Subject: New robotic pool cleaner

Hello,

We build pool equipment for a large manufacturer, who sells it under several labels. For next season they want a corded robotic pool cleaner that finds its own way, scrubs the floor and the walls, and filters the water as it goes. They plan on 20,000 a year. It sits in the middle of their range. They reopen our price every year, so cost matters a good deal, and I'd rather pay once for tooling than every day for handwork.

The pools are private, up to 2.5 m deep, tiled or lined, with chlorinated water and strong sun. The robot runs from the 24 V poolside supply that we already make, which gives 10 A continuously and cuts out at 16 A. It may draw 150 W in normal running. It needs 15 m of floating cable, and its electrics must be sealed to IP68.

It should travel at 10 m/min or more and pump at least 14 cubic metres an hour. We want it to catch grit down to 0.2 mm, and to hold 3 litres or 1 kg of wet dirt. Owners must be able to empty it from above, without turning the robot over.

People pull it out by its handle while it is still full of water. Please allow 200 N there, pulling up and forward. With its cable it may weigh 12 kg at most. To fit our carton it must stay within 520 mm long, 460 mm wide and 290 mm high, not counting the cable and its flexible exit.

Dealers change worn scrubbing and running parts at the counter. They have cross-head screwdrivers and little patience, so no special tools, please.

How you build it, and from what, is up to you.

Best regards,
Purchasing

---

**What the wall asks for**

The floor is the easy half of this job. On a wall the robot hangs by friction, so its weight in water and the force that presses it on come first. I aim for it to sink with about 10 N, an estimate until a complete one is weighed under water.

Four plain wheels would be cheaper than tracks, but they touch at four small patches, and the belly can ground where floor turns into wall. I take two tracks, each with its own motor, so that it steers by their difference. The front wheels are 150 mm over the tread. Their tracks reach 8 mm further forward than the front brush, so the tread meets the wall first and climbs it. The rear wheels are only 94 mm, because the rear brush sits on their axle and must reach the same floor. A 150 mm rear wheel would need a brush so large that it cut into the tub.

The pump blows upward through an outlet near the tail, and its reaction presses the robot on. At 16 m³/h, 4.4 kg/s leaves the grille at about 1.7 m/s, which gives about 7.5 N. Suction between the belly skirts adds about as much if it reaches 0.7 kPa on 240 x 42 mm.

**One dry box, and water everywhere else**

Separate sealed housings for three motors and a board would mean more joints and more wet connectors. I put everything in one box, at the front of the tub, and let water fill the rest. Three shafts leave it, each through two lip seals. The cover closes on a 3 mm cord in a groove 2.3 mm deep, a squeeze of 23%, under 16 screws.

At 2.5 m the water presses with 0.25 bar, and a box closed warm that cools by 40 K loses another 0.13 bar. I design for 0.45 bar, enough for 3 m. That puts about 1,550 N on the 224 x 154 mm inside the seal, so the cover has ribs 16 mm deep on its dry side. Box and cover are PBT with 30% glass, which stays stiff and takes up little water. A stainless flange carries the pump motor and passes its heat to the water.

Two foam blocks sit high on the box and two steel plates low in the tub. This keeps the robot upright.

The filter stands behind the box. A tray in the belly would be simpler, but the owner would have to turn the robot over. Instead a basket lifts out under a hinged lid. Water enters a 170 x 26 mm slot, passes a rubber flap into the basket, leaves through the mesh and runs forward over the box to the pump. A duct under the lid carries it back to the outlet. Rubber plugs fill the slots through which the drives are lowered, or the pump would draw unfiltered water there.

**Drive and brushes from one ring gear**

A motor on each wheel axle would have to give the full wheel torque at 30 rpm. I cut 52 internal teeth, module 2, into the front wheel and drive them with a 12-tooth pinion 40 mm off centre. A 20 W gearmotor with 1 N m at 130 rpm then gives 1 x 52/12 x 0.9 = 3.9 N m at 30 rpm. At the track's pitch radius of 69.9 mm that is 56 N a side, so the tracks slip before the motors stall. The tooth load is 1 N m / 12 mm = 83 N, about 17 MPa at the root of an acetal tooth over 10 mm of full face. The 2.5 N m peak makes it 43, which repeated jams must prove.

A second pinion in the left ring turns the front brush at 130 rpm. Its fins move at 35 m/min over a floor that passes at 13, so they scrub. Only the left side drives it, since the tracks turn at different speeds. The right end runs free. The rear brush turns with the left rear wheel at 50 rpm, or 15 m/min, so it mostly rolls and wipes.

The brushes are soft sleeves on eight-sided tubes. Each is slit lengthwise and shut by 12 dovetails, so a worn one peels off in place. Their fins reach 1 mm beyond the tread.

The tracks are TPU, moulded as endless loops. A tensioner would add pieces and a place for grit, so the loop is 6 mm short and its own stretch holds it, at about 20 N in each run. The front wheel goes in last, and ramps on its teeth stretch the track. A flange on each wheel and the rim of the side frame keep the track's teeth in line. The same frame carries the wheel's axle and seats the nose of the drive housing, so one piece sets the gear centres.

**Materials and making**

At 20,000 a year moulds pay, and they put screw bosses, gears and clips in for nothing. That suits a price that is reopened every year. Chassis, side frames and duct are ABS. The upper skin is ASA, which holds its colour in the sun. Gears, wheels and sliding parts are acetal, and the bushes are HDPE. Walls are mostly 2.5 to 3.8 mm with draft. The brush tubes are extruded and sawn, the rubber flaps die-cut, the ballast stamped, and the pump flange investment cast and turned. Motors, seals, connectors and screws are bought, and the screws are A4 stainless.

**Current, cable and putting it together**

Two drives at 1 A, the pump at 4.2 A and the electronics make 6.3 A. With 1.5 mm² cores, 30 m of copper out and back has 0.35 ohm and loses 2.2 V. The cable enters the deck through a bend guard and ends in a sealed plug on the box, with a loop long enough to connect it while the shell is held above. The board has keyed plugs of four kinds; only the two drives share one.

The box is closed and pressure-tested before it goes into the chassis. Then come the slot plugs, basket, left frame, brushes, right frame and front wheels. The finished shell goes on last, with six screws from below. For a new track, a dealer prises off the side cover, takes out one screw and a disc, and draws off the front wheel.

**Against the brief**

- Size: met. It is 472 x 410 x 255 mm, within 520 x 460 x 290; the flexible cable exit stands to about 300 mm.
- Mass: met, 10.5 kg with cable against 12.
- Supply: met in current, with power still to be tested. With all three motors at rated load, 6.3 A at 24 V is about 151 W, just over the limit, and all peaks together reach 14.4 A, under the 16 A cut-out. But the drives can't reach their rated load in the pool: weight and pressing force come to about 25 N on the floor, so even with a friction of 1 the tracks slip at 25 N of their rated 112. I allow 0.6 A for each drive, with brush and idling, which makes 5.5 A or 132 W. The pump's 4.2 A must still be measured in water.
- Cable: 15 m, but that it floats isn't shown. It displaces 64 g/m and its copper weighs 27, so its maker must keep the rest under 37.
- Speed: met, 13 m/min at 24 V and about 12 after the cable's loss.
- Flow: to be tested. The blades would move 33 m³/h without slip, and I expect about half.
- Walls: to be tested, with the thinnest margin. About 14.5 N of pressing force must hold 10 N, which asks for a friction of 0.7. The bent fins carry about 4 N of it, so if they grip poorly the tracks alone need nearly 1. Leaving out one ballast plate would take off 2.6 N.
- IP68 at 2.5 m: to be tested, each box at 0.5 bar.
- Grit of 0.2 mm: missed. The mesh is 0.15 mm, but the basket slips over the intake with about 0.45 mm of play all round, and its cover leaves a gap of 0.2 to 0.3 mm at both lifting ears. Fine sand can pass there. The joint between shell and chassis is open by 0.3 mm too, and lets some water in past the filter. So does the finger well, which is open by 1 to 2 mm beside the latch. Soft lips must close all four, and any other gap of 0.2 mm or more that leads past the mesh; they add rubber parts, and must still let the basket slide and the latch bend.
- Capacity: met, about 3.7 litres; 1 kg of dirt leaves the basket on its springs or on the stops 3 mm below.
- Emptying from above: met.
- Handle at 200 N: to be tested. I estimate 25 MPa in its ribs. The pull lies ahead of the front shell screws, so that pair takes most of it.
- Dealer service: not met yet. All screws are cross-head, but the side cover needs a notch to prise it by, as the track leaves only 0.9 mm round it. The right rear wheel is the slow one, because its screw sits inside the rear brush and the right frame must come off first.
- Finding its way: open. Gyroscope, encoders and nose sensor are planned, but the steering software must be proven in pools.
- Sun and chlorine: open. The ABS chassis needs a UV-stable grade, the basket springs 316 instead of 304, and the acetal a long soak in dosed water.
- Price: not costed. Parts, moulds and handwork must be priced before tooling.

Other weak spots are unsolved. The left motor also turns the front brush, so it has less left for its track; how much must be measured on a wall. Nothing takes up a track that has grown with age; if an aged one jumps teeth, it needs a sprung skid. The guard above the impeller has slots of about 5.3 mm. Below it stand 40 vanes, at most 4.7 mm apart, which end 3.5 mm above the pump flange. At 9 mm apart they would let a child who reaches in past the basket touch the blades; the smallest test finger is 5.6 mm thick, and these stop it unless they bend. Their lower ends are free, and need a ring to join them if a pushed finger spreads them. They leave about 3,300 mm² open, which 16 m³/h passes at about 1.35 m/s, and the flow has to be measured with them in place. The model below still lacks the lips against grit and the notches in the side covers, and it can't be released without them.

design.py (build123d, millimetres) builds the pieces and their assembly, and ends with product, the parts list, where each made piece names the folder of its shop programs. Its other words: bodies: what moves as one, the first standing still; joins: how the copies of a body hold; joints: a tree, each at 0 in the pose drawn; after: joints that move first; holds_by: the pair that keeps a setting, or hand, or load; flexible: thin and springy; stops: copies that meet at the end of a range; couples: gears, screws, belts and cables; rolls: how it runs on the floor; cables: drawn only; order: each copy with the way it comes from, and how far; show: about six seconds of the product at work; comes_out: pulls right out; along: threaded on before the wire is fixed; limbs: a latch, tab or flap that bends as part of its piece; yearly: how many are made in a year; spec: the ratings, loads, sizes and flows of such a product; drives: what moves each axis; tools: tool points with their payload. Part 1 of 3:

FILE: design.py
"""Corded, tracked robotic pool cleaner. The front is toward -y, the robot's left toward +x."""

from functools import cache
from math import acos, asin, atan, atan2, cos, degrees, hypot, pi, radians, sin, tan

from build123d import *


# ---- Mouldings and screws
WALL = 2.5
DRAFT = 0.7
LEAN = tan(radians(DRAFT))
FINE = 0.01  # draft of bores, journals and teeth
SEAM = 0.3  # gap between neighbouring covers
LIE = 0.1  # gap under a cover that lies in a rebate
LEAD = 0.6  # lead-in chamfers
SMALL, MEDIUM, LARGE, STOUT = 2.9, 3.5, 4.2, 5.5  # thread-forming screws
PILOT = {SMALL: 2.3, MEDIUM: 2.8, LARGE: 3.3}
BOSS = {SMALL: 6.4, MEDIUM: 7.4, LARGE: 8.8}
CLEAR = {SMALL: 3.3, MEDIUM: 3.9, LARGE: 4.6}
SPACER_D, SQUEEZE = 6, 0.85  # a washer that holds rubber is screwed down on a spacer, which is this share of the rubber's thickness

# ---- Tracks and wheels
FRONT_R, REAR_R = 75, 47  # over the tread
FRONT_Y = -161
TREAD, BELT, COG = 3.5, 3.2, 4.5  # heights of tread rib, band and inner tooth
FRONT_COGS, REAR_COGS, TRACK_COGS = 40, 24, 96
PITCH_IN = TREAD + BELT / 2
COG_PITCH = 2 * pi * (FRONT_R - PITCH_IN) / FRONT_COGS
SLOPE = radians(4.58)  # of the line between the axles
WHEELBASE = (TRACK_COGS * COG_PITCH - (FRONT_R - PITCH_IN) * (pi + 2 * SLOPE) - (REAR_R - PITCH_IN) * (pi - 2 * SLOPE)) / 2
SPAN = hypot(WHEELBASE, FRONT_R - REAR_R)
FRONT_AXLE, REAR_AXLE = (FRONT_Y, FRONT_R), (FRONT_Y + WHEELBASE, REAR_R)
TRACK_SHORT = 1.5  # each end of the free loop lies so far inside its wheel: 6 mm of stretch, about 20 N in each run
FREE_PITCH = COG_PITCH - 4 * TRACK_SHORT / TRACK_COGS
TRACK_X, TRACK_W, COG_W, RIB_W, WAVE = 159.5, 40, 27.5, 3.6, 2.2
WHEEL_X, WHEEL_W, WEB_AT, WEB = 160, 30, 18.5, 2.8
RIM_AT = 27.5  # a flange from here to the wheel's outer face keeps the cogs in
AXLE_D, AXLE_BUSH_D, HUB_D, RUN = 26, 32, 38, 0.3  # front hub
JOURNAL_D, BUSH_D, BUSH_L, BUSH_FLANGE = 20, 25, 9.5, 1.5
STUB_D, STUB_HEX, STUB_STEPS = 16, 12, (-0.6, -12.2, -26, -36)  # shoulder, journal, pilot and hexagon end here
STUB_SEAT = STUB_STEPS[2] + WALL  # the screw's head lies here, short of the hexagon, which keeps a wall of 3.7
KEY_W, KEY_H = 3, 2.3  # lugs that keep bushes and discs from turning

# ---- Final gearing
MODULE, PINION_TEETH, RING_TEETH, SHIFT, BACKLASH, FACE = 2, 12, 52, 0.3, 0.4, 14
MESH = MODULE * (RING_TEETH - PINION_TEETH) / 2
DRIVE_ANGLE = 5 * 360 / FRONT_COGS - degrees(SLOPE)
ROLLER_ANGLE = DRIVE_ANGLE + 28 * 360 / RING_TEETH
DRIVE_AXLE, ROLLER_AXLE = ((FRONT_Y + MESH * cos(radians(a)), FRONT_R + MESH * sin(radians(a))) for a in (DRIVE_ANGLE, ROLLER_ANGLE))
PINION_JOURNAL, PINION_SUNK = 15, 4.5  # the drive pinion runs in the nose of its drive cap, and its screw is sunk in it
PIN_EAR, PIN_ANGLE = 19.5, ROLLER_ANGLE + 105  # the roller pin's screw

# ---- Rollers
SCRUB = 1  # the fins reach so far past the tread, and the floor bends them; one row at least is always bent
FRONT_BRUSH_R, REAR_BRUSH_R = (round(axle[1] + SCRUB, 1) for axle in (ROLLER_AXLE, REAR_AXLE))
ROLLER_L, BRUSH_HUB_R, FINS, TABS, SLIT, SLIT_DEEP, FIN_ROOT, FIN_TIP = 284, 32, 18, 24, 1.4, 10, 1.6, 1
LOCKS, LOCK_NECK, LOCK_HEAD, LOCK_L, LOCK_GAP = 12, 6, 11, 5, 1  # dovetails that shut the sleeve's seam
TUBE_AF, TUBE_WALL, PLUG_FLANGE = 56, 3.6, 2.5  # eight-sided tube
BRUSH_SHORT = 0.7  # the free sleeve lies so far inside its fitted size all round: the tube draws its dovetails tight, and it grips
FREE_HUB_R, FREE_AF = BRUSH_HUB_R - BRUSH_SHORT, TUBE_AF - 2 * BRUSH_SHORT
PLUG_X, PLUG_HUB = ROLLER_L / 2 + 0.1, 5.5
THRUST_D = BUSH_D + 4  # a ring on each plug runs against the side frame, round the bush, and keeps roller, wheel and bush in
FLOOD_R, PLUG_SPOKE = THRUST_D / 2 + 0.5, 8  # windows in the plugs, from this radius to the tube, let the air out and the water in

# ---- Side frames, track guides and side covers
FRAME_X, FRAME_T, SHIELD_IN = 148, 3.5, 7  # the frame's rim guides the cogs on the inner side
FRAME_SCREWS = [(-151, 108), (-116, 45), (-70, 112), (118, 32), (118, 80)]  # y, z; the first two hold the front axle square against track and gear
GUIDE_FROM, GUIDE_TO, GUIDE_H, GUIDE_SCREWS, GUIDE_PEGS = 110, 260, 38, (140, 232), (163, 210)  # along the axle line
LIP_W, LIP_T, LIP_OUT, TAB_T = 10, 2.5, 1.1, 2  # clips
COVER_X, COVER_H, COVER_IN, HUB_RING_R, BAR_L, BAR_W, BAR_Z = 193.5, 8.5, 7.6, 46.5, 41, 8, 9.9
BAR_PEGS = (-13, 13)
AXLE_BOSS_H, DISC_X = 22, 190.5

# ---- Chassis
FLOOR_Z, TUB_HALF, TUB_WALL, TUB_LEAN, TUB_FLAT = 18, 138, 3.2, tan(radians(1)), 0.85
FLOOR_TOP = FLOOR_Z + TUB_WALL
# z, front at the centre, front at the corner, rear at the centre, rear at the corner
TUB = [(FLOOR_Z, -126, -124, 130, 128), (26, -133, -131, 134, 132), (44, -136, -134, 136, 134), (60, -139, -137, 138, 136), (70, -144, -142, 141, 139),
       (80, -153, -150, 147, 144), (88, -166, -154, 154, 148), (96, -180, -156, 161, 152), (104, -190, -157, 165, 153), (154, -207, -167, 180, 158)]
LOUVRES, LOUVRE_STEP = (64, 72, 78, 84, 90, 98, 108, 114, 120, 126, 132, 138), 0.8
BAND_RIBS, BAND_HALF, BAND_LOW, BAND_RISE, BAND_PROUD, BAND_RIB_W = 49, 136, 104, 32, 1.8, 3.9
JOINT_LINE = [(-220, 133), (-180, 136), (-140, 152), (115, 111), (225, 142)]  # y, z of the edge between chassis and shell
INTAKE_Y, INTAKE_L, INTAKE_W, THROAT_Z = 66, 170, 26, 44
SKIRT_L, SKIRT_AWAY, SKIRT_SCREW, SKIRT_H, SKIRT_T, BELLY_SCREWS_X = 240, 21, 8.5, 14, 2, (-80, 0, 80)
DRAIN_Y, DRAIN_SCREW_Y, DRAIN_WINDOWS, FLAP_T = 120, 109, (-84, -28, 28, 84), 1.5
SPRUE_AT, SLOT_GRIP = (0, 5), 0.25
SLOT_LIP, SLOT_BEAD, SLOT_LIP_T = 2.5, 1.2, 2  # a slot plug laps the tub's wall by a lip outside and a bead inside
SPRING_X, SPRING_D, SPRING_WIRE, SPRING_FREE, SPRING_PEG = 103, 16, 1, 24, 5
BALLAST_Y, BALLAST_L, BALLAST_W, BALLAST_T, BALLAST_Z, BALLAST_HOLES = -60, 160, 80, 3, 27.8, [(-60, -25), (60, -25), (-60, 25), (60, 25)]

# ---- Upper shell
SHELL_WALL, WIDEST_Y = 3.3, -5
# z, half width, front, rear, fullness of the front and of the rear corners
SHELL = [(95, 175, -204, 213, 0.86, 0.97), (115, 174.5, -203.5, 212, 0.86, 0.97), (135, 173.5, -202.5, 210, 0.86, 0.97), (155, 171, -200, 202, 0.86, 0.98),
         (175, 167.5, -196.5, 184, 0.86, 0.99), (195, 163.5, -193, 174, 0.87, 0.99), (215, 159.5, -189.5, 167, 0.87, 0.99), (235, 155.5, -186, 161, 0.87, 0.99)]
RIM = (157, -188.5, 162, 0.87, 0.98)
# y, height on the centre line, drop at x = 160, flatness of the middle
TOP = [(-215, 188, 6, 0.6), (-155, 210, 14, 0.7), (-95, 221, 20, 0.9), (-35, 232, 29, 0.3), (25, 244, 38, -0.2), (85, 247, 37, -0.2), (145, 224, 15, 0), (205, 183, -6, 0)]
PANEL = [(0, -176), (56, -171), (86, -153), (100, -123), (99, -90), (89, -51), (72, -6), (51, 42), (31, 67), (0, 76)]
LID_Y, LID_SEAM, BAY_HALF, BAY_REAR = -92, 0.6, 134, 153
LEDGE = WALL + LIE
WINDOW_Z, WINDOW_W, WINDOW_H, WINDOW_SUNK = 158, 66, 25, 1.5
POST_X, POSTS_Y, POST_UP = 144.1, (-98, -3, 90), 6
CHUTE_W, CHUTE_RIB, CHUTE_HOOD = 7.9, 3.4, 9.5  # a chute between chassis and side frame leads each of these screws, and its driver, to its seat
DECK_SCREWS, DECK_PANEL_SCREWS, SEAT_DOWN = [(124, -120), (104, -161)], [(33, -165)], 13
CABLE_AT, WELL_D, WELL_Z, COLLAR_D, COLLAR_TOP = (56, -149), 35, 198.5, 32, 214
FINGER_HALF, FINGER_Y, FINGER_Z, FINGER_FLARE, CATCH_Y = 31, -156, 186, 4.5, -113
SHOULDER_R = 3.5

# ---- Hinge: two goosenecks under the lid
HINGE_X, HINGE_Y, HINGE_Z, LID_OPEN, REAR_SEAM = 64, 165, 194.5, 100, 3.8
ARM_T, ARM_DEEP, ARM_R, ARM_HUB, ARM_SPOKE, ARM_TOP, ARM_SCREWS_Y = 4, 11, 24.3, 3.8, 245, 215, (75, 123)
ARM_STUB, CHEEK_AT, CHEEK_T, KEEPER_X, KEEPER_Y = 6, 3.2, 3.5, 10.3, HINGE_Y - 6.7
KEEPER_Z = HINGE_Z - (ARM_STUB + RUN) / 2

# ---- Lid
COWL_Y, COWL_HALF, COWL_L, COWL_Z, COWL_TILT, COWL_LIP, COWL_BLEND = 117, 48, 31, 248, -7, 5, 3
GRILLE_T, GRILLE_PITCH, GRILLE_BAR = 2.8, 10, 1.6
HUMP_Y, HUMP_Z, HUMP_TILT, HUMP_HALF, HUMP_L = -4, 248.5, 2.7, 30, 64
HUMP = [(0, 0, 0), (12, 3, 5), (24, 8, 13), (36, 15, 24)]  # depth, growth across and along
TRIM_W, TRIM_H = 5, 3.5
PANEL_SCREWS, DUCT_SCREWS, LATCH_SCREWS = [(76, -70), (62, -15)], [(37, 5), (37, 76)], [(44, -81), (55, -60)]
DUCT_Z, DUCT_HALF, DUCT_FRONT, DUCT_REAR, DUCT_TAIL, TOWER_DOWN = 200, 48.5, -90, 148, 10, 17
LATCH_HALF, LATCH_TOP, LATCH_BASE, LATCH_TIP, LATCH_T, BARB = 30.1, 220, 206.5, 176.5, 1.8, 2.2
HOOK_RAKE = 0.4  # barb and catch are undercut by 10 degrees, so that a lift on the lid draws them together
LATCH_WIDE, LATCH_TAIL, LATCH_KEEL, LATCH_RIBS = 62, -54, 198, (-28, -10, 10, 28)  # the ribbed bracket: only the arm bends

# ---- Handle: z, inset, rear end
HANDLE_HALF, HANDLE_FRONT, HANDLE_W, HANDLE_Z = 98, -199, 26, 230
HANDLE_TOP = [(HANDLE_Z, 0, -106), (234, 0.4, -110), (238, 2.2, -118), (240.5, 6.5, -131)]
HANDLE_BOTTOM = [(HANDLE_Z, 0, -106), (226.5, 0.4, -106.5), (223.8, 2, -108), (222, 5.5, -111)]
HANDLE_WALL, HANDLE_RIB, RIB_OFFSET, ROOT_AT, ROOT_SEAT, GRIP_SCREW, GRIP_SEAT = 2.8, 2, 5.5, (85, -124), 206, (35, -186), 226.5
ROOT_SCREWS = [(ROOT_AT[0], ROOT_AT[1] + y) for y in (-6.5, 6.5)]  # two posts in each foot stand on the shell, so the deck panel bears nothing
HANDLE_FOOT = [(226, 0.7, -170), (222, 0.8, -154), (218, 0.9, -145), (212, 1, -141), (204, 1.1, -140)]  # z, inset, front end of the arch under each leg
KNEE_FROM, KNEE_TO, KNEE = -160, -116, [(-145, 223), (-139, 220), (-136, 217)]  # y, z: the ribs deepen into each hollow foot, where they frame both posts
ROOT_RIB_AT, ROOT_RIB_T, ROOT_RIB_Z, FOOT_GAP = 6.4, 2, 189, 0.4

# ---- Motor unit
BOX_HALF, BOX_FRONT, BOX_REAR, BOX_Z, BOX_TOP, BOX_WALL, BOX_KNEE, BOX_TOE, BOX_R = 112, -163, -9, 38, 140, 3.8, 98, -108, 8
BOX_FLANGE, BOX_FLANGE_T, BOX_COVER_T, BOX_SCREW_OUT = 11, 4.2, 3, 6.3
CORD, CORD_IN, GROOVE_W, GROOVE_H = 3, -0.75, 3.9, 2.3
DECK_Z = BOX_TOP + BOX_COVER_T
COVER_RIB_T, COVER_RIB_H, COVER_RIBS_Y = 2.4, 16, (-120, -75)  # against 0.45 bar: 3 m of water on a box that has cooled
BOX_SCREWS = [(x, y) for x in (-104, -68, -30, 30, 68, 104) for y in (BOX_FRONT - BOX_SCREW_OUT, BOX_REAR + BOX_SCREW_OUT)]
BOX_SCREWS += [(s * (BOX_HALF + BOX_SCREW_OUT), y) for s in (1, -1) for y in (-94, -50)]
BOX_FEET = [(x, y) for x in (-92, 92) for y in (-92, -28)]
PORT_X, PORT_D, PORT_PAD, CAP_T, CAP_NOSE, CAP_SCREW_R, CAP_SCREW_ANGLES = 122, 40, 48, 3.6, 37, 28, (42, 162, 282)
CAP_NOSE_D, CAP_SEALS, SLEEVE_D, SLEEVE_L = 21.8, 13.5, 17, 12  # seat of a plain bearing ISO 3547 15 x 17 x 12
NOSE_SEAT_D, NOSE_LEAD = CAP_NOSE_D - 2 * FINE * (FRAME_X - PORT_X - 1) + RUN, 1  # the side frame's bore for the cap's nose
SHAFT_D, SHAFT_FLAT, SEAL_D, SEAL_W = 8, 7, 16, 5  # seats of shaft seals DIN 3760 8 x 16 x 5
GEARMOTOR_D, GEARMOTOR_PILOT, GEARMOTOR_PCD = 36, 22, 28
PUMP_Y, PUMP_D, PUMP_L, PUMP_PILOT, PUMP_PCD, PUMP_SCREW_HOLE, PUMP_HOLE = -47, 60, 95, 25, 44, 4.5, 62
PUMP_Z, PUMP_CAP_D, PUMP_CAP_L = DECK_Z + 1.5, 48, 16  # the leads leave the brush cap, which is narrower than the can
FLANGE_D, FLANGE_T, FLANGE_NOSE_D, FLANGE_NOSE_H, FLANGE_PCD, FLANGE_GROOVE = 88, 4, 28, 15, 78, (66, 71.2, 1.5)
FLANGE_SCREWS = [(FLANGE_PCD / 2 * cos(radians(a)), FLANGE_PCD / 2 * sin(radians(a))) for a in range(135, 406, 45)]  # none over the box's rear wall
IMPELLER_D, IMPELLER_Z, IMPELLER_HUB, IMPELLER_H, BLADES, BLADE_RISE, BLADE_T = 70, 170, 15, 16, 3, 12, 2.2
SHROUD_D, SHROUD_Z, SHROUD_H, SHROUD_EARS = IMPELLER_D + 3, 166, 30.5, [(x, y) for x in (-46, 46) for y in (-22, 22)]
GUARD_RINGS, GUARD_SPOKES, GUARD_T, GUARD_VANES, GUARD_VANE_L = (3.4, 10.1, 16.8, 23.5, 30.2), 8, 3, 40, 14  # the vanes end just above the flange's screws
GUARD_RING_W = 1.4  # leaves slots under 5.6, 11 from the blades (ISO 13857)
BOARD_AT, BOARD_W, BOARD_L, BOARD_Z, BOARD_T, BOARD_HOLES = (-70, -58), 68, 76, 51, 1.6, [(x, y) for x in (-29, 29) for y in (-33, 33)]
HEADERS = {"J1": (-27, -17), "J2": (11, -32), "J3": (-11, -32), "J4": (27, -17), "J5": (-27, 18)}  # supply, left and right drive, pump, sensor
VH_PITCH, VH_HOLE, XT_PITCH, XT_HOLE = 3.96, 1.7, 5, 1.8  # JST VH, XT30
SOCKET_AT, GLAND_AT, PLUG_ANGLE, PLUG_Z = (-80, -100), (-92, -138), -20, 17
PLUG_FROM, PLUG_L, PLUG_D = 12, 50, 15.5  # M12 power plug; it passes the shell's hole and the bend guard's nut
SOCKET_Z = DECK_Z + 1.25  # on its gasket, which is 1.5 thick when free
SENSOR_Y, SENSOR_Z, SENSOR_EAR = -154, 151, 26
FLOAT_AT, FLOAT_W, FLOAT_L, FLOAT_H, FLOAT_POSTS = (84, -51), 48, 68, 54, (-17, 17)

# ---- Filter basket
BASKET_Z, BASKET_H, BASKET_HALF, BASKET_DEEP, BASKET_WALL, BASKET_LEAN = 34, 152, 116, 58, 2.4, 1
CHIMNEY_H, FLAP_SCREW_Y, FLAP_SCREWS_X, EAR_H, EAR_W = 26, -24, (-60, 0, 60), 22, 64
EAR_WINDOW_H, CLIP_W, CLIP_T, CLIP_H, CLIP_OUT, LID_SKIRT = 11, 16, 1.8, 27, 1.9, 10
HEM_L, HEM_H, HEM_OUT, HEM_LEAD = 112, 8, 2.3, 1  # the basket lid's hems, which pass between the goosenecks
BASKET_GIVE = 3  # free travel on its springs, under the shut lid
PANE_W, PANE_H, PANE_PITCH, PANE_ROWS, MESH_T = 38, 58, 43, (43, 106), 0.4

# ---- Cable and bend guard
CABLE_D, GUARD_RISE, GUARD_BEND_R, GUARD_BEND, GUARD_TOWARD = 9, 27, 52, 68, 219


def both(points):
    """Points on the left, and their twins on the right."""
    return [(s * x, y) for x, y in points for s in (1, -1)]


def polar(r, angle):
    return r * cos(radians(angle)), r * sin(radians(angle))


def between(rows, at):
    """The row of a table at any value of its first column."""
    k = max(0, min(len(rows) - 2, sum(row[0] <= at for row in rows) - 1))
    t = (at - rows[k][0]) / (rows[k + 1][0] - rows[k][0])
    return [a + (b - a) * t for a, b in zip(rows[k], rows[k + 1])]


def peg(d, z0, z1, at=(0, 0), lean=LEAN):
    """A round boss or core pin: d across at z0, drafted toward z1."""
    plane = Plane((*at, z0), x_dir=(1, 0, 0), z_dir=(0, 0, 1 if z1 > z0 else -1))
    h = abs(z1 - z0)
    return Solid.make_cone(d / 2, d / 2 - lean * h, h, plane) if lean else Solid.make_cylinder(d / 2, h, plane)


def rod(d, z0, z1, at=(0, 0)):
    return peg(d, z0, z1, at, 0)


def post(d, z0, z1, at=(0, 0)):
    """A boss that is d across at its tip z0 and grows toward its root z1."""
    return peg(d, z0, z1, at, -LEAN)


def pilot(size, mouth, end, at=(0, 0)):
    """The cored hole for a thread-forming screw, at its size half way down."""
    return peg(PILOT[size] + FINE * abs(end - mouth), mouth, end, at, FINE)


def mouth(d, z, way, at=(0, 0), lead=LEAD):
    """The lead-in of a bore of d that opens at z and runs on toward way."""
    return Pos(*at, z) * turned([(0, 0), (d / 2 + lead, 0), (d / 2 - 0.2, way * (lead + 0.2)), (0, way * (lead + 0.2))])


def block(x0, x1, y0, y1, z0, z1):
    return Solid.make_box(abs(x1 - x0), abs(y1 - y0), abs(z1 - z0), Plane((min(x0, x1), min(y0, y1), min(z0, z1))))


def turned(profile):
    """A profile of (r, z), revolved about z."""
    return Solid.revolve(Face(Wire.make_polygon([(r, 0, z) for r, z in profile])), 360, Axis.Z)


def across(profile, half):
    """A side profile of (y, z), drawn along x."""
    return Solid.extrude(Face(Wire.make_polygon([(-half, y, z) for y, z in profile])), (2 * half, 0, 0))


def oblong(z, x0, x1, y0, y1, r):
    with BuildSketch(Plane.XY.offset(z)) as sketch:
        with Locations(((x0 + x1) / 2, (y0 + y1) / 2)):
            RectangleRounded(x1 - x0, y1 - y0, r)
    return sketch.sketch.face().outer_wire()


def drafted(wire, z0, z1, lean):
    """An outline that lies at z0, drawn to z1 with draft."""
    face, way = Face(wire), Vector(0, 0, z1 - z0)
    if face.normal_at().Z * way.Z < 0:
        face = -face
    return Solid.extrude_taper(face, way, degrees(atan(lean))) if lean else Solid.extrude(face, way)


def pad(w, l, r, z0, z1, at=(0, 0), lean=LEAN):
    """A rounded block or pocket: w by l at z0, drafted toward z1."""
    if lean < 0:
        k = -lean * abs(z1 - z0)
        return pad(w + 2 * k, l + 2 * k, r + k, z1, z0, at, -lean)
    x, y = at
    return drafted(oblong(z0, x - w / 2, x + w / 2, y - l / 2, y + l / 2, r), z0, z1, lean)


def faceted(*rings):
    """A solid of flat faces through rings of corners."""
    sides = [(a[k - 1], a[k], b[k], b[k - 1]) for a, b in zip(rings, rings[1:]) for k in range(len(a))]
    return Solid(Shell([Face(Wire.make_polygon(corners)) for corners in (rings[0], *sides, rings[-1])]))


def inside(outline, k, z):
    """The corners of a convex outline, each side moved in by k."""
    points = [Vector(x, y, z) for x, y in outline]
    corners = []
    for a, b, c in zip(points[-1:] + points, points, points[1:] + points[:1]):
        u, v = (a - b).normalized(), (c - b).normalized()
        corners.append(b + (u + v) * (k / u.cross(v).length))
    return corners


def tapered(outline, z0, z1, lean=LEAN, back=None):
    """A convex outline of (x, y) at z0, drafted toward z1, and the other way toward back."""
    levels = (z0, z1) if back is None else (back, z0, z1)
    return faceted(*[inside(outline, lean * abs(z - z0), z) for z in levels])


def sided(flats, sides):
    return [polar(flats / 2 / cos(pi / sides), (k + 0.5) * 360 / sides) for k in range(sides)]


def ring_of(shape, count, start=0):
    return [Rot(0, 0, start + k * 360 / count) * shape for k in range(count)]


def quarter(x, y0, y1, full, z):
    """A full, rounded corner from (0, y0) to (x, y1)."""
    return Edge.make_bezier((0, y0, z), (x * full, y0, z), (x, y1 + (y0 - y1) * full, z), (x, y1, z))


def plan(z, half, front, rear, front_full, rear_full, nose=None, tail=None):
    """A closed, symmetric outline; nose and tail are the lengths of its rounded ends."""
    y0, y1 = (front + nose, rear - tail) if nose else (WIDEST_Y, WIDEST_Y)
    edges = []
    for x in (half, -half):
        edges += [quarter(x, front, y0, front_full, z), quarter(x, rear, y1, rear_full, z)]
        if y1 > y0 + 0.01:
            edges.append(Edge.make_line((x, y0, z), (x, y1, z)))
    return Wire(edges)


def prism(wire, height=200):
    return Solid.extrude(Face(wire), (0, 0, height))


# ======== The skin, from which shell, deck, lid and panels are cut
def bow(half, y0, y1, flat):
    """Control points (x, y) of a curve from y1 at both ends to y0 in the middle; flat is its share of the fourth power."""
    return [(half * k / 2, y0 + (y1 - y0) * ((1 - flat) * a + flat * b)) for k, a, b in zip(range(-2, 3), (1, 0, -1 / 3, 0, 1), (1, -1, 1, -1, 1))]


@cache
def skin():
    sections, reach = [], 180
    for y, crown, drop, flat in TOP:
        square, fourth = (1 - flat) * (reach / 160) ** 2, flat * (reach / 160) ** 4
        points = [(x, y, z) for x, z in bow(reach, crown, crown - drop * (square + fourth), fourth / (square + fourth))]
        sides = Wire.make_polygon([points[-1], (reach, y, 60), (-reach, y, 60), points[0]], close=False)
        sections.append(Wire([Edge.make_bezier(*points), *sides.edges()]))
    return Solid.make_loft(sections)


def under(depth):
    """All that lies more than depth below the top."""
    return Pos(0, 0, -depth) * skin()


def under_with_tail(depth):
    """The same with the shell's tail, which lies low behind the top and closes on the chassis."""
    return under(depth) + block(-170, 170, TOP[-1][0] - 5, JOINT_LINE[-1][0], 100, 165)


@cache
def top_at(x, y):
    """The point of the top over (x, y), and its normal."""
    return max(skin().find_intersection_points(Axis((x, y, 0), (0, 0, 1))), key=lambda hit: hit[0].Z)


def top_z(x, y):
    return round(top_at(x, y)[0].Z, 1)


@cache
def hull(inset):
    """The shell's outer body, made smaller all round by inset."""
    return Solid.make_loft([plan(z, half - inset, front + inset, rear - inset, a, b) for z, half, front, rear, a, b in SHELL])


@cache
def below_joint(lift):
    with BuildPart() as part:
        with BuildSketch(Plane.YZ) as side:
            Polygon(*[(y, z + lift) for y, z in JOINT_LINE], (300, JOINT_LINE[-1][1] + lift), (300, -60), (-300, -60), (-300, JOINT_LINE[0][1] + lift), align=None)
            fillet(side.vertices().filter_by(lambda v: abs(v.X) < 200), 60)
        extrude(amount=280, both=True)
    return part.part


def joint_z(y):
    return round(between(JOINT_LINE, y)[1], 1)


def rim_field(grow, behind=0):
    half, front, rear, a, b = RIM
    return prism(plan(120, half + grow, front - grow, rear + max(grow, behind), a, b))


def panel_field(grow):
    loop = [Vector(x, y, 120) for x, y in PANEL + [(-x, y) for x, y in PANEL[-2:0:-1]]]
    ways = [((b - a).normalized() + (c - b).normalized()).normalized() for a, b, c in zip(loop[-1:] + loop, loop, loop[1:] + loop[:1])]
    return prism(Wire([Edge.make_spline([p + Vector(w.Y, -w.X) * grow for p, w in zip(loop, ways)], periodic=True)]))


def ahead(y):
    return block(-200, 200, -250, y, 100, 340)


def seat_z(at, down=SEAT_DOWN):
    return top_z(*at) - down


def hung(d, z, at, depth):
    """A boss from z up into the wall that lies at that depth under the top."""
    point, normal = top_at(*at)
    return post(d, z, 265, at).split(Plane(point - Vector(0, 0, depth), z_dir=normal), Keep.BOTTOM)


def cups(points, size, seat, depth):
    """Sockets in a plate at that depth, for the bosses of the cover above: their bodies, and what is cored out."""
    bodies = [hung(BOSS[size] + 5, seat(p) - WALL, p, depth) for p in points]
    return bodies, [s for p in points for s in (post(BOSS[size] + 0.5, seat(p), 262, p), rod(CLEAR[size], seat(p) - WALL - 1, seat(p) + 1, p))]


def bosses(points, size, seat, depth):
    """Screw bosses under a cover whose underside lies at that depth: their bodies and pilot holes."""
    return [hung(BOSS[size], seat(p), p, depth - 1) for p in points], [pilot(size, seat(p), top_z(*p) - depth, p) for p in points]


# ======== Upper shell
def posts():
    return [(p, joint_z(p[1]) + POST_UP) for p in both([(POST_X, y) for y in POSTS_Y])]


def window_field(inset):
    plane = Plane((0, -175, WINDOW_Z), x_dir=(1, 0, 0), z_dir=(0, -1, 0))
    return plane * pad(WINDOW_W - 2 * inset, WINDOW_H - 2 * inset, 10 - inset, 0, 90, lean=0)


def window_opening():
    return [window_field(2.5), window_field(0) - hull(WINDOW_SUNK)]


def finger_well(grow, z):
    depth = 86
    return pad(2 * (FINGER_HALF + grow), depth + 2 * grow, 14 + grow, z, 250, (0, FINGER_Y + depth / 2), -LEAN)


def catch_lip():
    """The undercut edge of the finger well's floor"""
    floor = FINGER_Z - WALL
    return across([(CATCH_Y, floor + 1), (CATCH_Y, floor - HOOK_RAKE), (CATCH_Y - BARB, floor), (CATCH_Y - BARB, floor + 1)], FINGER_HALF - 0.4)


def finger_flare():
    """The soft rim of the finger well."""
    middle = (FINGER_Y + LID_Y) / 2
    point, normal = top_at(0, middle)
    half = (LID_Y - FINGER_Y) / 2 / normal.Z
    rows = ((-WALL, -0.2), (-1.4, 0.6), (-0.5, FINGER_FLARE / 2), (0.6, FINGER_FLARE + 1))
    rim = Solid.make_loft([oblong(z, -FINGER_HALF - k, FINGER_HALF + k, -half - k, half + 30, 14 + k) for z, k in rows])
    return Plane(point, x_dir=(1, 0, 0), z_dir=(0, normal.Y, normal.Z)) * rim


def hinge_plane(x):
    """A plane across the hinge, with x to the rear and y up."""
    return Plane((x, HINGE_Y, HINGE_Z), x_dir=(0, 1, 0), z_dir=(1, 0, 0))


def keepers():
    return both([(HINGE_X + s * KEEPER_X, KEEPER_Y) for s in (1, -1)])


def hinge_seats():
    """Two cheeks for each gooseneck's stubs, and between them the stop that its spoke meets."""
    flank = lambda t: Vector(*polar(ARM_HUB, ARM_SPOKE - LID_OPEN - 90)) + Vector(*polar(t, ARM_SPOKE - LID_OPEN))
    inner, outer = flank(11.5), flank(16.6)
    stop = across([(HINGE_Y + p.X + k, HINGE_Z + p.Y + h) for p, k, h in ((inner, 0, 0), (outer, 0, 0), (outer, -0.2, 10), (inner, 0.2, 14))], CHEEK_AT + 1)
    cheeks = [tapered([(s * x, y) for x, y in ((CHEEK_AT, BAY_REAR + 0.2), (CHEEK_AT + CHEEK_T, BAY_REAR + 0.2), (CHEEK_AT + CHEEK_T, 180), (CHEEK_AT, 180))], 216, KEEPER_Z) for s in (1, -1)]
    room = hull(SHELL_WALL / 2) & under(LEDGE + 1)
    return [(Pos(s * HINGE_X, 0, 0) * stop.fuse(*cheeks)) & room for s in (1, -1)] + [hung(BOSS[LARGE], KEEPER_Z, p, LEDGE + 1) for p in keepers()]


def hinge_slots():
    r = (ARM_STUB + RUN) / 2
    with BuildPart() as slot:
        with BuildSketch(hinge_plane(0)):
            Circle(r)
            Polygon((r, 0), (-r, 0), (-r - 0.05, -r - 1), (r + 0.05, -r - 1), align=None)
        extrude(amount=15.5, both=True)
    return [Pos(s * HINGE_X, 0, 0) * slot.part for s in (1, -1)] + [pilot(LARGE, KEEPER_Z, KEEPER_Z + 13.5, p) for p in keepers()]


def root_ribs():
    """They take the handle's moment from its roots to the front and side walls"""
    half, edge = ROOT_RIB_T / 2, LID_Y - 2
    fields = [(ROOT_AT[0] + k - half, ROOT_AT[0] + k + half, -200, edge) for k in (ROOT_RIB_AT, -ROOT_RIB_AT)] + [(FINGER_HALF + 1, 170, edge - half, edge + half)]
    room = hull(SHELL_WALL / 2) & under(LEDGE + 1)
    return [tapered([(s * x0, y0), (s * x1, y0), (s * x1, y1), (s * x0, y1)], ROOT_RIB_Z, 225, -FINE) & room for x0, x1, y0, y1 in fields for s in (1, -1)]


def make_shell():
    deck_cups, deck_holes = cups(both(DECK_SCREWS + DECK_PANEL_SCREWS), MEDIUM, seat_z, LEDGE + 1)
    root_cups, root_holes = cups(both(ROOT_SCREWS), LARGE, lambda p: ROOT_SEAT, LEDGE + 1)
    with BuildPart() as part:
        add(hull(0))
        add(under_with_tail(0), mode=Mode.INTERSECT)
        fillet(part.faces().sort_by(Axis.Z)[-1].edges(), SHOULDER_R)
        add(rim_field(LID_SEAM, REAR_SEAM) - under(LEDGE), mode=Mode.SUBTRACT)
        add(below_joint(SEAM), mode=Mode.SUBTRACT)
        add(hull(SHELL_WALL) & under_with_tail(LEDGE + WALL), mode=Mode.SUBTRACT)
        # Hinge seats, posts to the chassis, and sockets for deck, panel and handle
        add(hinge_seats() + root_ribs())
        add([hung(9, z, p, LEDGE + 1) for p, z in posts()] + [hung(WELL_D + 2 * WALL, WELL_Z - WALL, CABLE_AT, LEDGE + 1)]
            + [finger_well(WALL, FINGER_Z - WALL) & under(LEDGE + 1), catch_lip()] + deck_cups + root_cups)
        add([post(WELL_D, WELL_Z, 250, CABLE_AT), finger_well(0, FINGER_Z)] + deck_holes + root_holes
            + [s for p, z in posts() for s in (pilot(MEDIUM, z, z + 13, p), post(4.8, z + 13, 250, p))], mode=Mode.SUBTRACT)
        # Basket bay, catch for the latch, cable hole, window and hinge
        add([prism(oblong(150, -BAY_HALF, BAY_HALF, LID_Y, BAY_REAR, 42)), prism(oblong(150, 20 - BAY_HALF, BAY_HALF - 20, LID_Y, 0, 8)),
             block(0.4 - FINGER_HALF, FINGER_HALF - 0.4, CATCH_Y, -60, FINGER_Z - 5, FINGER_Z + 1), rod(20.4, WELL_Z - 5, WELL_Z + 1, CABLE_AT),
             *window_opening(), *hinge_slots()], mode=Mode.SUBTRACT)
    return part.part


def make_window():
    with BuildPart() as part:
        add(window_field(0.2))
        add(hull(-0.3), mode=Mode.INTERSECT)
        add(hull(WINDOW_SUNK - LIE), mode=Mode.SUBTRACT)
    return part.part


def make_deck():
    bodies, holes = bosses(both(DECK_SCREWS), MEDIUM, seat_z, WALL)
    with BuildPart() as part:
        add(rim_field(0) & ahead(LID_Y - SEAM))
        add(panel_field(SEAM), mode=Mode.SUBTRACT)
        add(under(0), mode=Mode.INTERSECT)
        add(under(WALL), mode=Mode.SUBTRACT)
        add(bodies)
        add(holes, mode=Mode.SUBTRACT)
    return part.part


def make_deck_panel():
    bodies, holes = bosses(both(DECK_PANEL_SCREWS), MEDIUM, seat_z, WALL)
    with BuildPart() as part:
        add(panel_field(0) & ahead(LID_Y - SEAM))
        add(under(0), mode=Mode.INTERSECT)
        add(under(WALL), mode=Mode.SUBTRACT)
        add(bodies)
        add(holes + [finger_well(0, FINGER_Z), finger_flare()], mode=Mode.SUBTRACT)
        add([rod(WELL_D, 190, 240, CABLE_AT)] + [pad(BOSS[LARGE] + 2, 24, 5, 190, 240, p, 0) for p in both([ROOT_AT])], mode=Mode.SUBTRACT)
    return part.part


def make_cable_collar():
    h = COLLAR_TOP - WELL_Z
    with BuildPart() as part:
        add(peg(COLLAR_D + 0.4, 0, h))
        fillet(part.edges().sort_by(Axis.Z)[-1], 1.5)
        add([peg(COLLAR_D - 4, 0, h - WALL), rod(20.4, 0, h)], mode=Mode.SUBTRACT)
    return part.part


# ======== Handle
def handle_outline(z, inset, end):
    outer, inner = HANDLE_HALF - inset, HANDLE_HALF - HANDLE_W + inset
    bend, tip = HANDLE_FRONT + 46, end - 6
    edges = []
    for s in (1, -1):
        a, b = s * outer, s * inner
        edges += [quarter(a, HANDLE_FRONT + inset, bend, 0.9, z), Edge.make_line((a, bend, z), (a, tip, z)),
                  Edge.make_bezier((a, tip, z), (a, tip + 8, z), (b, tip + 8, z), (b, tip, z)),
                  Edge.make_line((b, tip, z), (b, bend, z)), quarter(b, HANDLE_FRONT + HANDLE_W - inset, bend, 0.9, z)]
    return Wire(edges)


def handle_body(rows, wall=0):
    """One half of the handle; with a wall, the room inside it."""
    way = 1 if rows[-1][0] > rows[0][0] else -1
    moves = ((0.5, 1), (0.2, 1), (0.65, 0.85), (1, 0.5))
    return Solid.make_loft([handle_outline(z - way * wall * up, inset + wall * side, end - wall * side) for (z, inset, end), (up, side) in zip(rows, moves)])


def handle_feet(wall):
    """Each is flush with its leg, and arches forward into the grip."""
    feet, rear = [], HANDLE_TOP[0][2] - 0.4
    for x, _ in both([ROOT_AT]):
        rows = [(z + wall * (k == 0) - wall * (k == len(HANDLE_FOOT) - 1), inset + wall, front + wall * (1 + 0.4 * (len(HANDLE_FOOT) - 1 - k))) for k, (z, inset, front) in enumerate(HANDLE_FOOT)]
        feet.append(Solid.make_loft([oblong(z, x - HANDLE_W / 2 + k, x + HANDLE_W / 2 - k, front, rear - k, 8 - k) for z, k, front in rows]))
    return feet


def handle_rib(offset, low, end):
    """A band that reaches offset to each side of the handle's middle, up into the top: from low along the grip, and from its knees in the feet."""
    deep, top = KNEE[-1][1], HANDLE_TOP[-1][0]
    band = Solid.make_loft([handle_outline(z, HANDLE_W / 2 - offset - k, end + k) for z, k in ((deep - 1, -0.12), (top - 1, 0.15))], True)
    return band & across([(HANDLE_FRONT, top), (HANDLE_FRONT, low), (KNEE_FROM, low), *KNEE, (KNEE_TO, deep), (KNEE_TO + 0.4, top)], HANDLE_HALF)


def make_handle_top():
    ceiling, low = HANDLE_TOP[-1][0] - HANDLE_WALL, HANDLE_BOTTOM[-1][0] + HANDLE_WALL + 1.4
    deep, rear = KNEE[-1][1], HANDLE_TOP[0][2]
    # Three ribs and the screw bosses
    with BuildPart() as core:
        add(handle_rib(RIB_OFFSET + HANDLE_RIB, low, rear))
        add(Solid.make_loft([handle_outline(z, HANDLE_W / 2 - RIB_OFFSET - k, rear + k) for z, k in ((deep - 1, 0.3), (HANDLE_TOP[-1][0], 0))], True), mode=Mode.SUBTRACT)
        add(handle_rib(HANDLE_RIB / 2, GRIP_SEAT + 2.3, ROOT_AT[1] - 4))
        add([pad(2.4, 8, 0.5, ROOT_SEAT + 7.5, ceiling + 1, p, -LEAN) for p in both([ROOT_AT])] + [pad(2 * RIB_OFFSET + 1.6, 2.4, 0.5, deep, ceiling + 1, p, -LEAN) for p in both(ROOT_SCREWS)])
        add([post(BOSS[LARGE], ROOT_SEAT, ceiling + 1, p) for p in both(ROOT_SCREWS)] + [post(BOSS[SMALL], GRIP_SEAT + 2, ceiling + 1, p) for p in both([GRIP_SCREW])])
        add(handle_body(HANDLE_TOP, HANDLE_WALL / 2) + block(-100, 100, -200, -100, 200, HANDLE_Z + 1), mode=Mode.INTERSECT)
    with BuildPart() as part:
        add(handle_body(HANDLE_TOP))
        add(handle_body(HANDLE_TOP, HANDLE_WALL), mode=Mode.SUBTRACT)
        add(core.part)
        add([pilot(LARGE, ROOT_SEAT, end, p) for screw, end in zip(ROOT_SCREWS, (ceiling, ceiling - 2.7)) for p in both([screw])], mode=Mode.SUBTRACT)
        add([pilot(SMALL, GRIP_SEAT + 2, ceiling, p) for p in both([GRIP_SCREW])], mode=Mode.SUBTRACT)
    return part.part


def make_handle_bottom():
    with BuildPart() as part:
        add(handle_body(HANDLE_BOTTOM))
        add(handle_feet(0))
        add(handle_body(HANDLE_BOTTOM, HANDLE_WALL), mode=Mode.SUBTRACT)
        add(handle_feet(HANDLE_WALL), mode=Mode.SUBTRACT)
        add(under(-FOOT_GAP), mode=Mode.SUBTRACT)
        add([peg(10.4, HANDLE_BOTTOM[-1][0] + 1, GRIP_SEAT + 2, p) for p in both([GRIP_SCREW])])
        add([s for p in both([GRIP_SCREW]) for s in (post(6.4, GRIP_SEAT, 215, p), rod(CLEAR[SMALL], 220, 235, p))], mode=Mode.SUBTRACT)
    return part.part


# ======== Lid
COWL = Pos(0, COWL_Y, COWL_Z) * Rot(COWL_TILT, 0, 0)
HUMP_TOP = Pos(0, HUMP_Y, HUMP_Z) * Rot(HUMP_TILT, 0, 0)


def cowl_outline(z, inset):
    half, length = COWL_HALF - inset, COWL_L - inset
    return plan(z, half, -length, length, 0.64, 0.64, length, length)


def cowl(inset, top):
    """The outlet's body, which stands upright under its tilted top."""
    foot = Pos(0, COWL_Y, COWL_Z - 40) * Rot(COWL_TILT, 0, 0) * cowl_outline(top, inset - 2.5)
    return Solid.make_loft([foot, COWL * cowl_outline(top, inset)], True)


def lid_room(depth=WALL):
    """What lies under the lid, which is sunk where the centre panel lies in it."""
    return under(depth) - (panel_field(SEAM + depth) - under(LEDGE + depth))


def arm_screws():
    return both([(HINGE_X, y) for y in ARM_SCREWS_Y])


def arm_holes():
    """In the gooseneck, which lies with x to the rear and y up."""
    top = ARM_TOP - HINGE_Z
    return [Plane.XZ * post(CLEAR[LARGE], ARM_DEEP - top, -top, (y - HINGE_Y, 0)) for y in ARM_SCREWS_Y]


def make_hinge_arm():
    """Its bow passes round the shell's ledge; a flank of its spoke is the lid's stop"""
    outer, top = ARM_R + ARM_DEEP, ARM_TOP - HINGE_Z
    with BuildSketch() as profile:
        Circle(outer)
        Polygon((-18, top), (-60, top), (-60, -60), polar(70, ARM_SPOKE), (0, 0), (-18, 0), align=None, mode=Mode.INTERSECT)
        Polygon((ARM_SCREWS_Y[0] - HINGE_Y, top), (ARM_SCREWS_Y[0] - HINGE_Y, top - ARM_DEEP), (-20, top - ARM_DEEP), (-20, top), align=None)
        Circle(ARM_R, mode=Mode.SUBTRACT)
        spoke = ((0, -ARM_HUB), (outer - 1, -ARM_HUB), (outer - 1, 0), (outer - 3, ARM_DEEP - ARM_HUB), (14, ARM_DEEP - ARM_HUB), (0, ARM_HUB))
        Polygon(*spoke, rotation=ARM_SPOKE, align=None)
        Circle(ARM_HUB)
    with BuildPart() as part:
        add([drafted(profile.sketch.face().outer_wire(), 0, s * ARM_T / 2, FINE) for s in (1, -1)])
        add([piece for s in (1, -1) for piece in (peg(2 * ARM_HUB - 0.2, 0, s * (CHEEK_AT - 0.2), lean=FINE), peg(ARM_STUB, s * 2, s * 13, lean=FINE))])
        add([Plane.XZ * rod(9.4, ARM_DEEP - top, -top, (y - HINGE_Y, 0)) for y in ARM_SCREWS_Y])
        add(arm_holes() + [post(2.6, 0, s * 13) for s in (1, -1)], mode=Mode.SUBTRACT)
    return part.part


def duct_seat(at):
    return seat_z(at, TOWER_DOWN)


def make_lid():
    sockets, socket_holes = cups(both(PANEL_SCREWS), MEDIUM, seat_z, LEDGE + 1)
    groups = [bosses(both(DUCT_SCREWS[:1]), MEDIUM, duct_seat, LEDGE + WALL), bosses(both(DUCT_SCREWS[1:]), MEDIUM, duct_seat, WALL),
              bosses(both(LATCH_SCREWS), MEDIUM, lambda p: LATCH_BASE, LEDGE + WALL), bosses(arm_screws(), LARGE, lambda p: ARM_TOP, WALL)]
    with BuildPart() as part:
        add(rim_field(0) - ahead(LID_Y + SEAM))
        add(under(0), mode=Mode.INTERSECT)
        add(cowl(0, 0))
        fillet(part.faces().sort_by(SortBy.AREA).filter_by(lambda face: face.inner_wires())[-1].inner_wires()[0].edges(), COWL_BLEND)
        add(panel_field(SEAM) - under(LEDGE), mode=Mode.SUBTRACT)
        add(lid_room(), mode=Mode.SUBTRACT)
        add([cowl(WALL, -WALL), cowl(COWL_LIP, 1)], mode=Mode.SUBTRACT)
        # Bosses for duct, latch and hinge, sockets for the panel, and the way into its hollow boss
        add(sockets + [s for bodies, _ in groups for s in bodies])
        add(socket_holes + [s for _, holes in groups for s in holes], mode=Mode.SUBTRACT)
        add(pad(54, 112, 26, 200, 270, (0, HUMP_Y - 4), 0), mode=Mode.SUBTRACT)
    return part.part


def make_grille():
    with BuildPart() as part:
        with BuildSketch():
            add(Face(cowl_outline(0, COWL_LIP + 0.5)))
            with GridLocations(GRILLE_PITCH, GRILLE_PITCH, 8, 5):
                Rectangle(GRILLE_PITCH - GRILLE_BAR, GRILLE_PITCH - GRILLE_BAR, mode=Mode.SUBTRACT)
            add(Face(cowl_outline(0, WALL + 0.6), [cowl_outline(0, COWL_LIP + 1)]))
        extrude(amount=-GRILLE_T)
    return part.part


def stadium(z, inset, longer=0):
    half, length = HUMP_HALF - inset, HUMP_L - inset + longer
    return plan(z, half, -length, length, 0.62, 0.62, half, half)


def hump(wall):
    flare = Solid.make_loft([stadium(-depth - wall, wall - wide, long - wide) for depth, wide, long in HUMP])
    island = Solid.make_loft([stadium(-wall - 1, TRIM_W + wall), stadium(TRIM_H - 0.3 - wall, TRIM_W + 0.5 + wall)], True)
    return HUMP_TOP * (flare + island)


def make_centre_panel():
    bodies, holes = bosses(both(PANEL_SCREWS), MEDIUM, seat_z, WALL)
    with BuildPart() as part:
        add(panel_field(0) - ahead(LID_Y + SEAM))
        add(under(0), mode=Mode.INTERSECT)
        add(prism(plan(120, 52, LID_Y + 3, 68, 0.75, 0.42, 34, 110)) & under(-0.8))
        add(hump(0))
        add(under(WALL), mode=Mode.SUBTRACT)
        add(hump(WALL), mode=Mode.SUBTRACT)
        add(bodies)
        add(holes, mode=Mode.SUBTRACT)
    return part.part


def make_trim():
    with BuildPart() as part:
        add(Solid.make_loft([stadium(z, inset) for z, inset in ((0, -0.6), (1.4, -0.4), (2.7, 0.5), (TRIM_H, 2.4))]))
        add(Solid.make_loft([stadium(-1, TRIM_W), stadium(TRIM_H + 1, TRIM_W - 0.3)], True), mode=Mode.SUBTRACT)
    return part.part


def trough(inset):
    """Its tail slopes up, which turns the water to the outlet and lets the lid swing past the shell's ledge."""
    rows = ((DUCT_Z + inset, inset + 0.6, DUCT_TAIL - 0.45 * inset), (DUCT_Z + 16 + 0.3 * inset, inset + 0.3, 0), (DUCT_Z + 60 + inset, inset - 0.4, 0))
    return Solid.make_loft([plan(z, DUCT_HALF - k, DUCT_FRONT + k, DUCT_REAR - k - short, 0.56, 0.64, 47 - k, COWL_L - k) for z, k, short in rows], True)


def make_duct():
    """Takes the pump's water under the lid to the outlet"""
    towers = both(DUCT_SCREWS)
    with BuildPart() as part:
        add(trough(0))
        add(trough(WALL), mode=Mode.SUBTRACT)
        add(lid_room(WALL + 0.2), mode=Mode.INTERSECT)
        add([post(11.6, duct_seat(p), DUCT_Z + 1, p) for p in towers] + [peg(SHROUD_D + 5, DUCT_Z + 1, DUCT_Z - 3, (0, PUMP_Y))])
        add([s for p in towers for s in (post(7.4, duct_seat(p) - WALL, DUCT_Z - 1, p), rod(CLEAR[MEDIUM], DUCT_Z, 250, p))], mode=Mode.SUBTRACT)
        add(peg(SHROUD_D, DUCT_Z + 4, DUCT_Z - 4, (0, PUMP_Y)), mode=Mode.SUBTRACT)
    return part.part


def latch_underside():
    """Side profile of the latch's inner face: spring arm, button, riser and base."""
    arm = CATCH_Y + 0.4 + LATCH_T
    return [(arm - 0.4, LATCH_TIP), (arm + 0.6, LATCH_TOP - WALL), (LID_Y - 3.9, LATCH_TOP - WALL), (LID_Y - 3.5, LATCH_BASE - WALL), (LID_Y + 4, LATCH_BASE - WALL)]


LATCH_HOOK = FINGER_Z - WALL - HOOK_RAKE - 0.2  # the barb's tip


def make_latch():
    face, low = CATCH_Y + 0.4, LATCH_BASE - WALL
    outside = [(LID_Y + 4, LATCH_BASE), (LID_Y - 1, LATCH_BASE), (LID_Y - 1.4, LATCH_TOP), (face + 2, LATCH_TOP), (face + 0.6, LATCH_TOP - 1.4),
               (face - 0.2, LATCH_HOOK - HOOK_RAKE), (CATCH_Y - BARB, LATCH_HOOK), (CATCH_Y - BARB, LATCH_HOOK - 1), (face - 0.2, LATCH_TIP)]
    gusset = across([(CATCH_Y + 5.5, LATCH_TOP - 1), (LID_Y - 8, LATCH_KEEL), (LID_Y + 3, LATCH_KEEL), (LID_Y + 3, low + 1), (LID_Y - 2, low + 1), (LID_Y - 2, LATCH_TOP - 1)], 5)
    wall = lambda x0, x1, y0, y1: tapered([(x0, y0), (x1, y0), (x1, y1), (x0, y1)], low + 1, LATCH_KEEL, FINE)
    with BuildPart() as part:
        add(across(latch_underside() + outside, 60))
        add(tapered([(-LATCH_HALF, -125), (LATCH_HALF, -125), (LATCH_HALF, -60), (-LATCH_HALF, -60)], LATCH_TIP - 1, LATCH_TOP + 1), mode=Mode.INTERSECT)
        # The bracket round the duct's nose, its walls, and the gussets under the button
        add(block(-LATCH_WIDE, LATCH_WIDE, LID_Y + 1, LATCH_TAIL, low, LATCH_BASE))
        add([wall(1 - LATCH_WIDE, LATCH_WIDE - 1, LID_Y + 1, LID_Y + 3.2)] + [wall(s * (LATCH_WIDE - 2.2), s * LATCH_WIDE, LID_Y + 1, LATCH_TAIL) for s in (1, -1)]
            + [wall(s * 35.5, s * 37.7, LID_Y + 2, LID_Y + 16) for s in (1, -1)])
        add([Pos(x, 0, 0) * (gusset & tapered([(-1.1, -130), (1.1, -130), (1.1, -60), (-1.1, -60)], LATCH_TOP, LATCH_KEEL - 1, FINE)) for x in LATCH_RIBS])
        add(prism(plan(180, DUCT_HALF + 0.4, DUCT_FRONT - 0.4, DUCT_REAR, 0.56, 0.64, 47, COWL_L)), mode=Mode.SUBTRACT)
        add([rod(CLEAR[MEDIUM], 200, 220, p) for p in both(LATCH_SCREWS)], mode=Mode.SUBTRACT)
    return part.part

# ======== Chassis
def tub_half(z):
    return TUB_HALF + (z - FLOOR_Z) * TUB_LEAN


def bowed(x, half, centre, corner):
    return centre + (corner - centre) * ((1 - TUB_FLAT) * (x / half) ** 2 + TUB_FLAT * (x / half) ** 4)


def tub(nose, tail, inset=0):
    """A tub with flat sides, between a bowed nose and tail; their rows are (z, y at the centre, y at the corner)."""
    curves = [[Edge.make_bezier(*[(x, y, z) for x, y in bow(tub_half(z) - inset, centre, bowed(tub_half(z) - inset, tub_half(z), centre, corner), TUB_FLAT)])
               for z, centre, corner in rows] for rows in (nose, tail)]
    faces = [Face.make_surface_from_curves(a, b) for end in curves for a, b in zip(end, end[1:])]
    faces += [Face(Wire.make_polygon([c @ t for c in curves[0] + curves[1][::-1]])) for t in (0, 1)]
    faces += [Face(Wire([curves[0][k], curves[1][k], *[Edge.make_line(curves[0][k] @ t, curves[1][k] @ t) for t in (0, 1)]])) for k in (0, -1)]
    return Solid(Shell(faces))


def tub_outside():
    """Each louvre of the nose is a small step outward; under the ribbed band they show only at the corners."""
    rows = [list(row) for row in TUB]
    for z in LOUVRES:
        low, high = between(TUB, z), between(TUB, z + 0.4)
        room = (between(TUB, z - 2)[2] - low[2]) * 0.8
        for row, step in ((low, min(LOUVRE_STEP, room)), (high, -min(LOUVRE_STEP, room))):
            row[1] += step * (z < BAND_LOW)
            row[2] += step
        rows += [low, high]
    return tub([row[:3] for row in sorted(rows)], [(z, c, k) for z, _, _, c, k in TUB])


def tub_room(wall):
    rows = []
    for k, row in enumerate(TUB):
        a, b = TUB[max(k - 1, 0)], TUB[min(k + 1, len(TUB) - 1)]
        z = row[0] + (wall if k == 0 else 2 * (k == len(TUB) - 1))
        here = between(TUB, z)
        thick = [wall * hypot(1, (b[i] - a[i]) / (b[0] - a[0]), 0.7 * (i == 2 and z > 90)) for i in range(1, 5)]
        rows.append((z, here[1] + thick[0], here[2] + thick[1], here[3] - thick[2], here[4] - thick[3]))
    return tub([row[:3] for row in rows], [(z, c, k) for z, _, _, c, k in rows], wall)


def band_ribs():
    """Upright ribs on the nose; their lower ends rise toward the corners."""
    ribs = []
    nose = lambda x, z: bowed(x, tub_half(z), *between(TUB, z)[1:3])
    for k in range(BAND_RIBS):
        u = 2 * k / (BAND_RIBS - 1) - 1
        x = BAND_HALF * u * (1.06 - 0.06 * u * u)
        low = BAND_LOW + 0.5 + BAND_RISE * abs(x / BAND_HALF) ** 5
        turn = degrees(atan2(nose(x + 1, low + 10) - nose(x - 1, low + 10), 2))
        ends = []
        for z, half in ((low, BAND_RIB_W / 2), (TUB[-1][0] - 1, BAND_RIB_W / 2 + 0.5)):
            out = (nose(x, low) - nose(x, z)) * cos(radians(turn))
            place = Plane(Pos(x, nose(x, low), z) * Rot(0, 0, turn) * Pos(0, -out))
            ends.append([place.from_local_coords(p) for p in ((0.4 - half, -BAND_PROUD), (half - 0.4, -BAND_PROUD), (half + 0.1, 1.2), (-half - 0.1, 1.2))])
        ribs.append(faceted(*ends))
    return ribs


def on_axle_line(u):
    """y, z of the point u behind the front axle, on the line between the axles."""
    return FRONT_Y + u * cos(SLOPE), FRONT_R - u * sin(SLOPE)


def side_bosses():
    return FRAME_SCREWS + [on_axle_line(u) for u in GUIDE_SCREWS]


def side_pilots(side):
    return [Plane.YZ * pilot(LARGE, side * FRAME_X, side * (tub_half(p[1]) - TUB_WALL - 0.2), p) for p in side_bosses()]


def belly_screws():
    skirts = [(x, INTAKE_Y + s * (SKIRT_AWAY + SKIRT_SCREW)) for s in (-1, 1) for x in BELLY_SCREWS_X]
    return skirts, [(x, DRAIN_SCREW_Y) for x in BELLY_SCREWS_X]


def ballast_screws():
    return [(x, BALLAST_Y + y) for x, y in BALLAST_HOLES]


def shaft_slot(grow=0):
    """The nose of a drive cap is lowered into it."""
    (y, z), r = DRIVE_AXLE, CAP_NOSE_D / 2 + 0.7 + grow
    with BuildPart() as part:
        with BuildSketch(Plane.YZ):
            with Locations(DRIVE_AXLE):
                Circle(r)
            Polygon((y - r, z), (y + r, z), (y + r + 1, 170), (y - r - 1, 170), align=None)
        extrude(amount=175, both=True)
    return part.part


def chute(x, y):
    """Two ribs up the tub's side, and the hood over the frame's rim that joins them: the bodies, and the way of the screw."""
    s, top = x / abs(x), joint_z(y)
    hood, low, half = top - CHUTE_HOOD, FLOOR_Z + 4, CHUTE_W / 2
    ribs = [tapered([(s * (TUB_HALF - 1), y + k * half), (s * (FRAME_X - 0.2), y + k * half), (s * (FRAME_X - 0.2), y + k * (half + CHUTE_RIB)), (s * (TUB_HALF - 1), y + k * (half + CHUTE_RIB))],
                    hood + 1, low, 0.009) for k in (1, -1)]
    ends = ((top + POST_UP - WALL, 3.6, 3.6, 3.5), (top - 2, 3.7, 3.7, 3.5), (hood, 4.5, half + 0.05, 0.4))
    way = Solid.make_loft([oblong(z, *sorted((x - s * min(out, half), x + s * out)), y - wide, y + wide, r) for z, out, wide, r in ends], True)
    return [*ribs, pad(13, 2 * (half + CHUTE_RIB) + 0.3, 1, top + 1, hood, (x, y))], way


@cache
def slot_plug():
    """A rubber grommet that fills the left drive's slot out to the shell, so that the pump draws through the intake and not past the filter.
    The suction seats its lip on the tub's side and under the ledge"""
    y, z = DRIVE_AXLE
    inner, ledge = tub_half(z) - TUB_WALL - SLOT_LIP_T, joint_z(y)
    seat = tub_half(ledge)
    lip = shaft_slot(SLOT_LIP) & below_joint(0) & block(seat, FRAME_X, y - CAP_NOSE_D, y + CAP_NOSE_D, z, 170)
    bead = shaft_slot(SLOT_BEAD) & tub_room(TUB_WALL)
    with BuildPart() as part:
        with BuildSketch(Plane.XZ.offset(-y)):
            Polygon((inner, z + 3), (seat + SLOT_LIP_T - 0.5, z + 3), (seat + SLOT_LIP_T, ledge - 4), (FRAME_X, ledge - 4), (FRAME_X, ledge - 0.8),
                    (170, ledge - 0.8), (170, ledge + 3.2), (inner, ledge + 3.2), align=None)
        extrude(amount=CAP_NOSE_D, both=True)
        add(shaft_slot(SLOT_GRIP) + lip + bead, mode=Mode.INTERSECT)
        chamfer(part.faces().sort_by(Axis.X)[0].edges().sort_by(SortBy.LENGTH)[-2:], SLOT_BEAD - 0.1)
        add(hull(SHELL_WALL + LIE), mode=Mode.INTERSECT)
        add(Plane.YZ * rod(CAP_NOSE_D, 130, 150, DRIVE_AXLE), mode=Mode.SUBTRACT)
    return part.part


def make_left_slot_plug():
    return slot_plug()


def make_right_slot_plug():
    return mirror(slot_plug(), Plane.YZ)
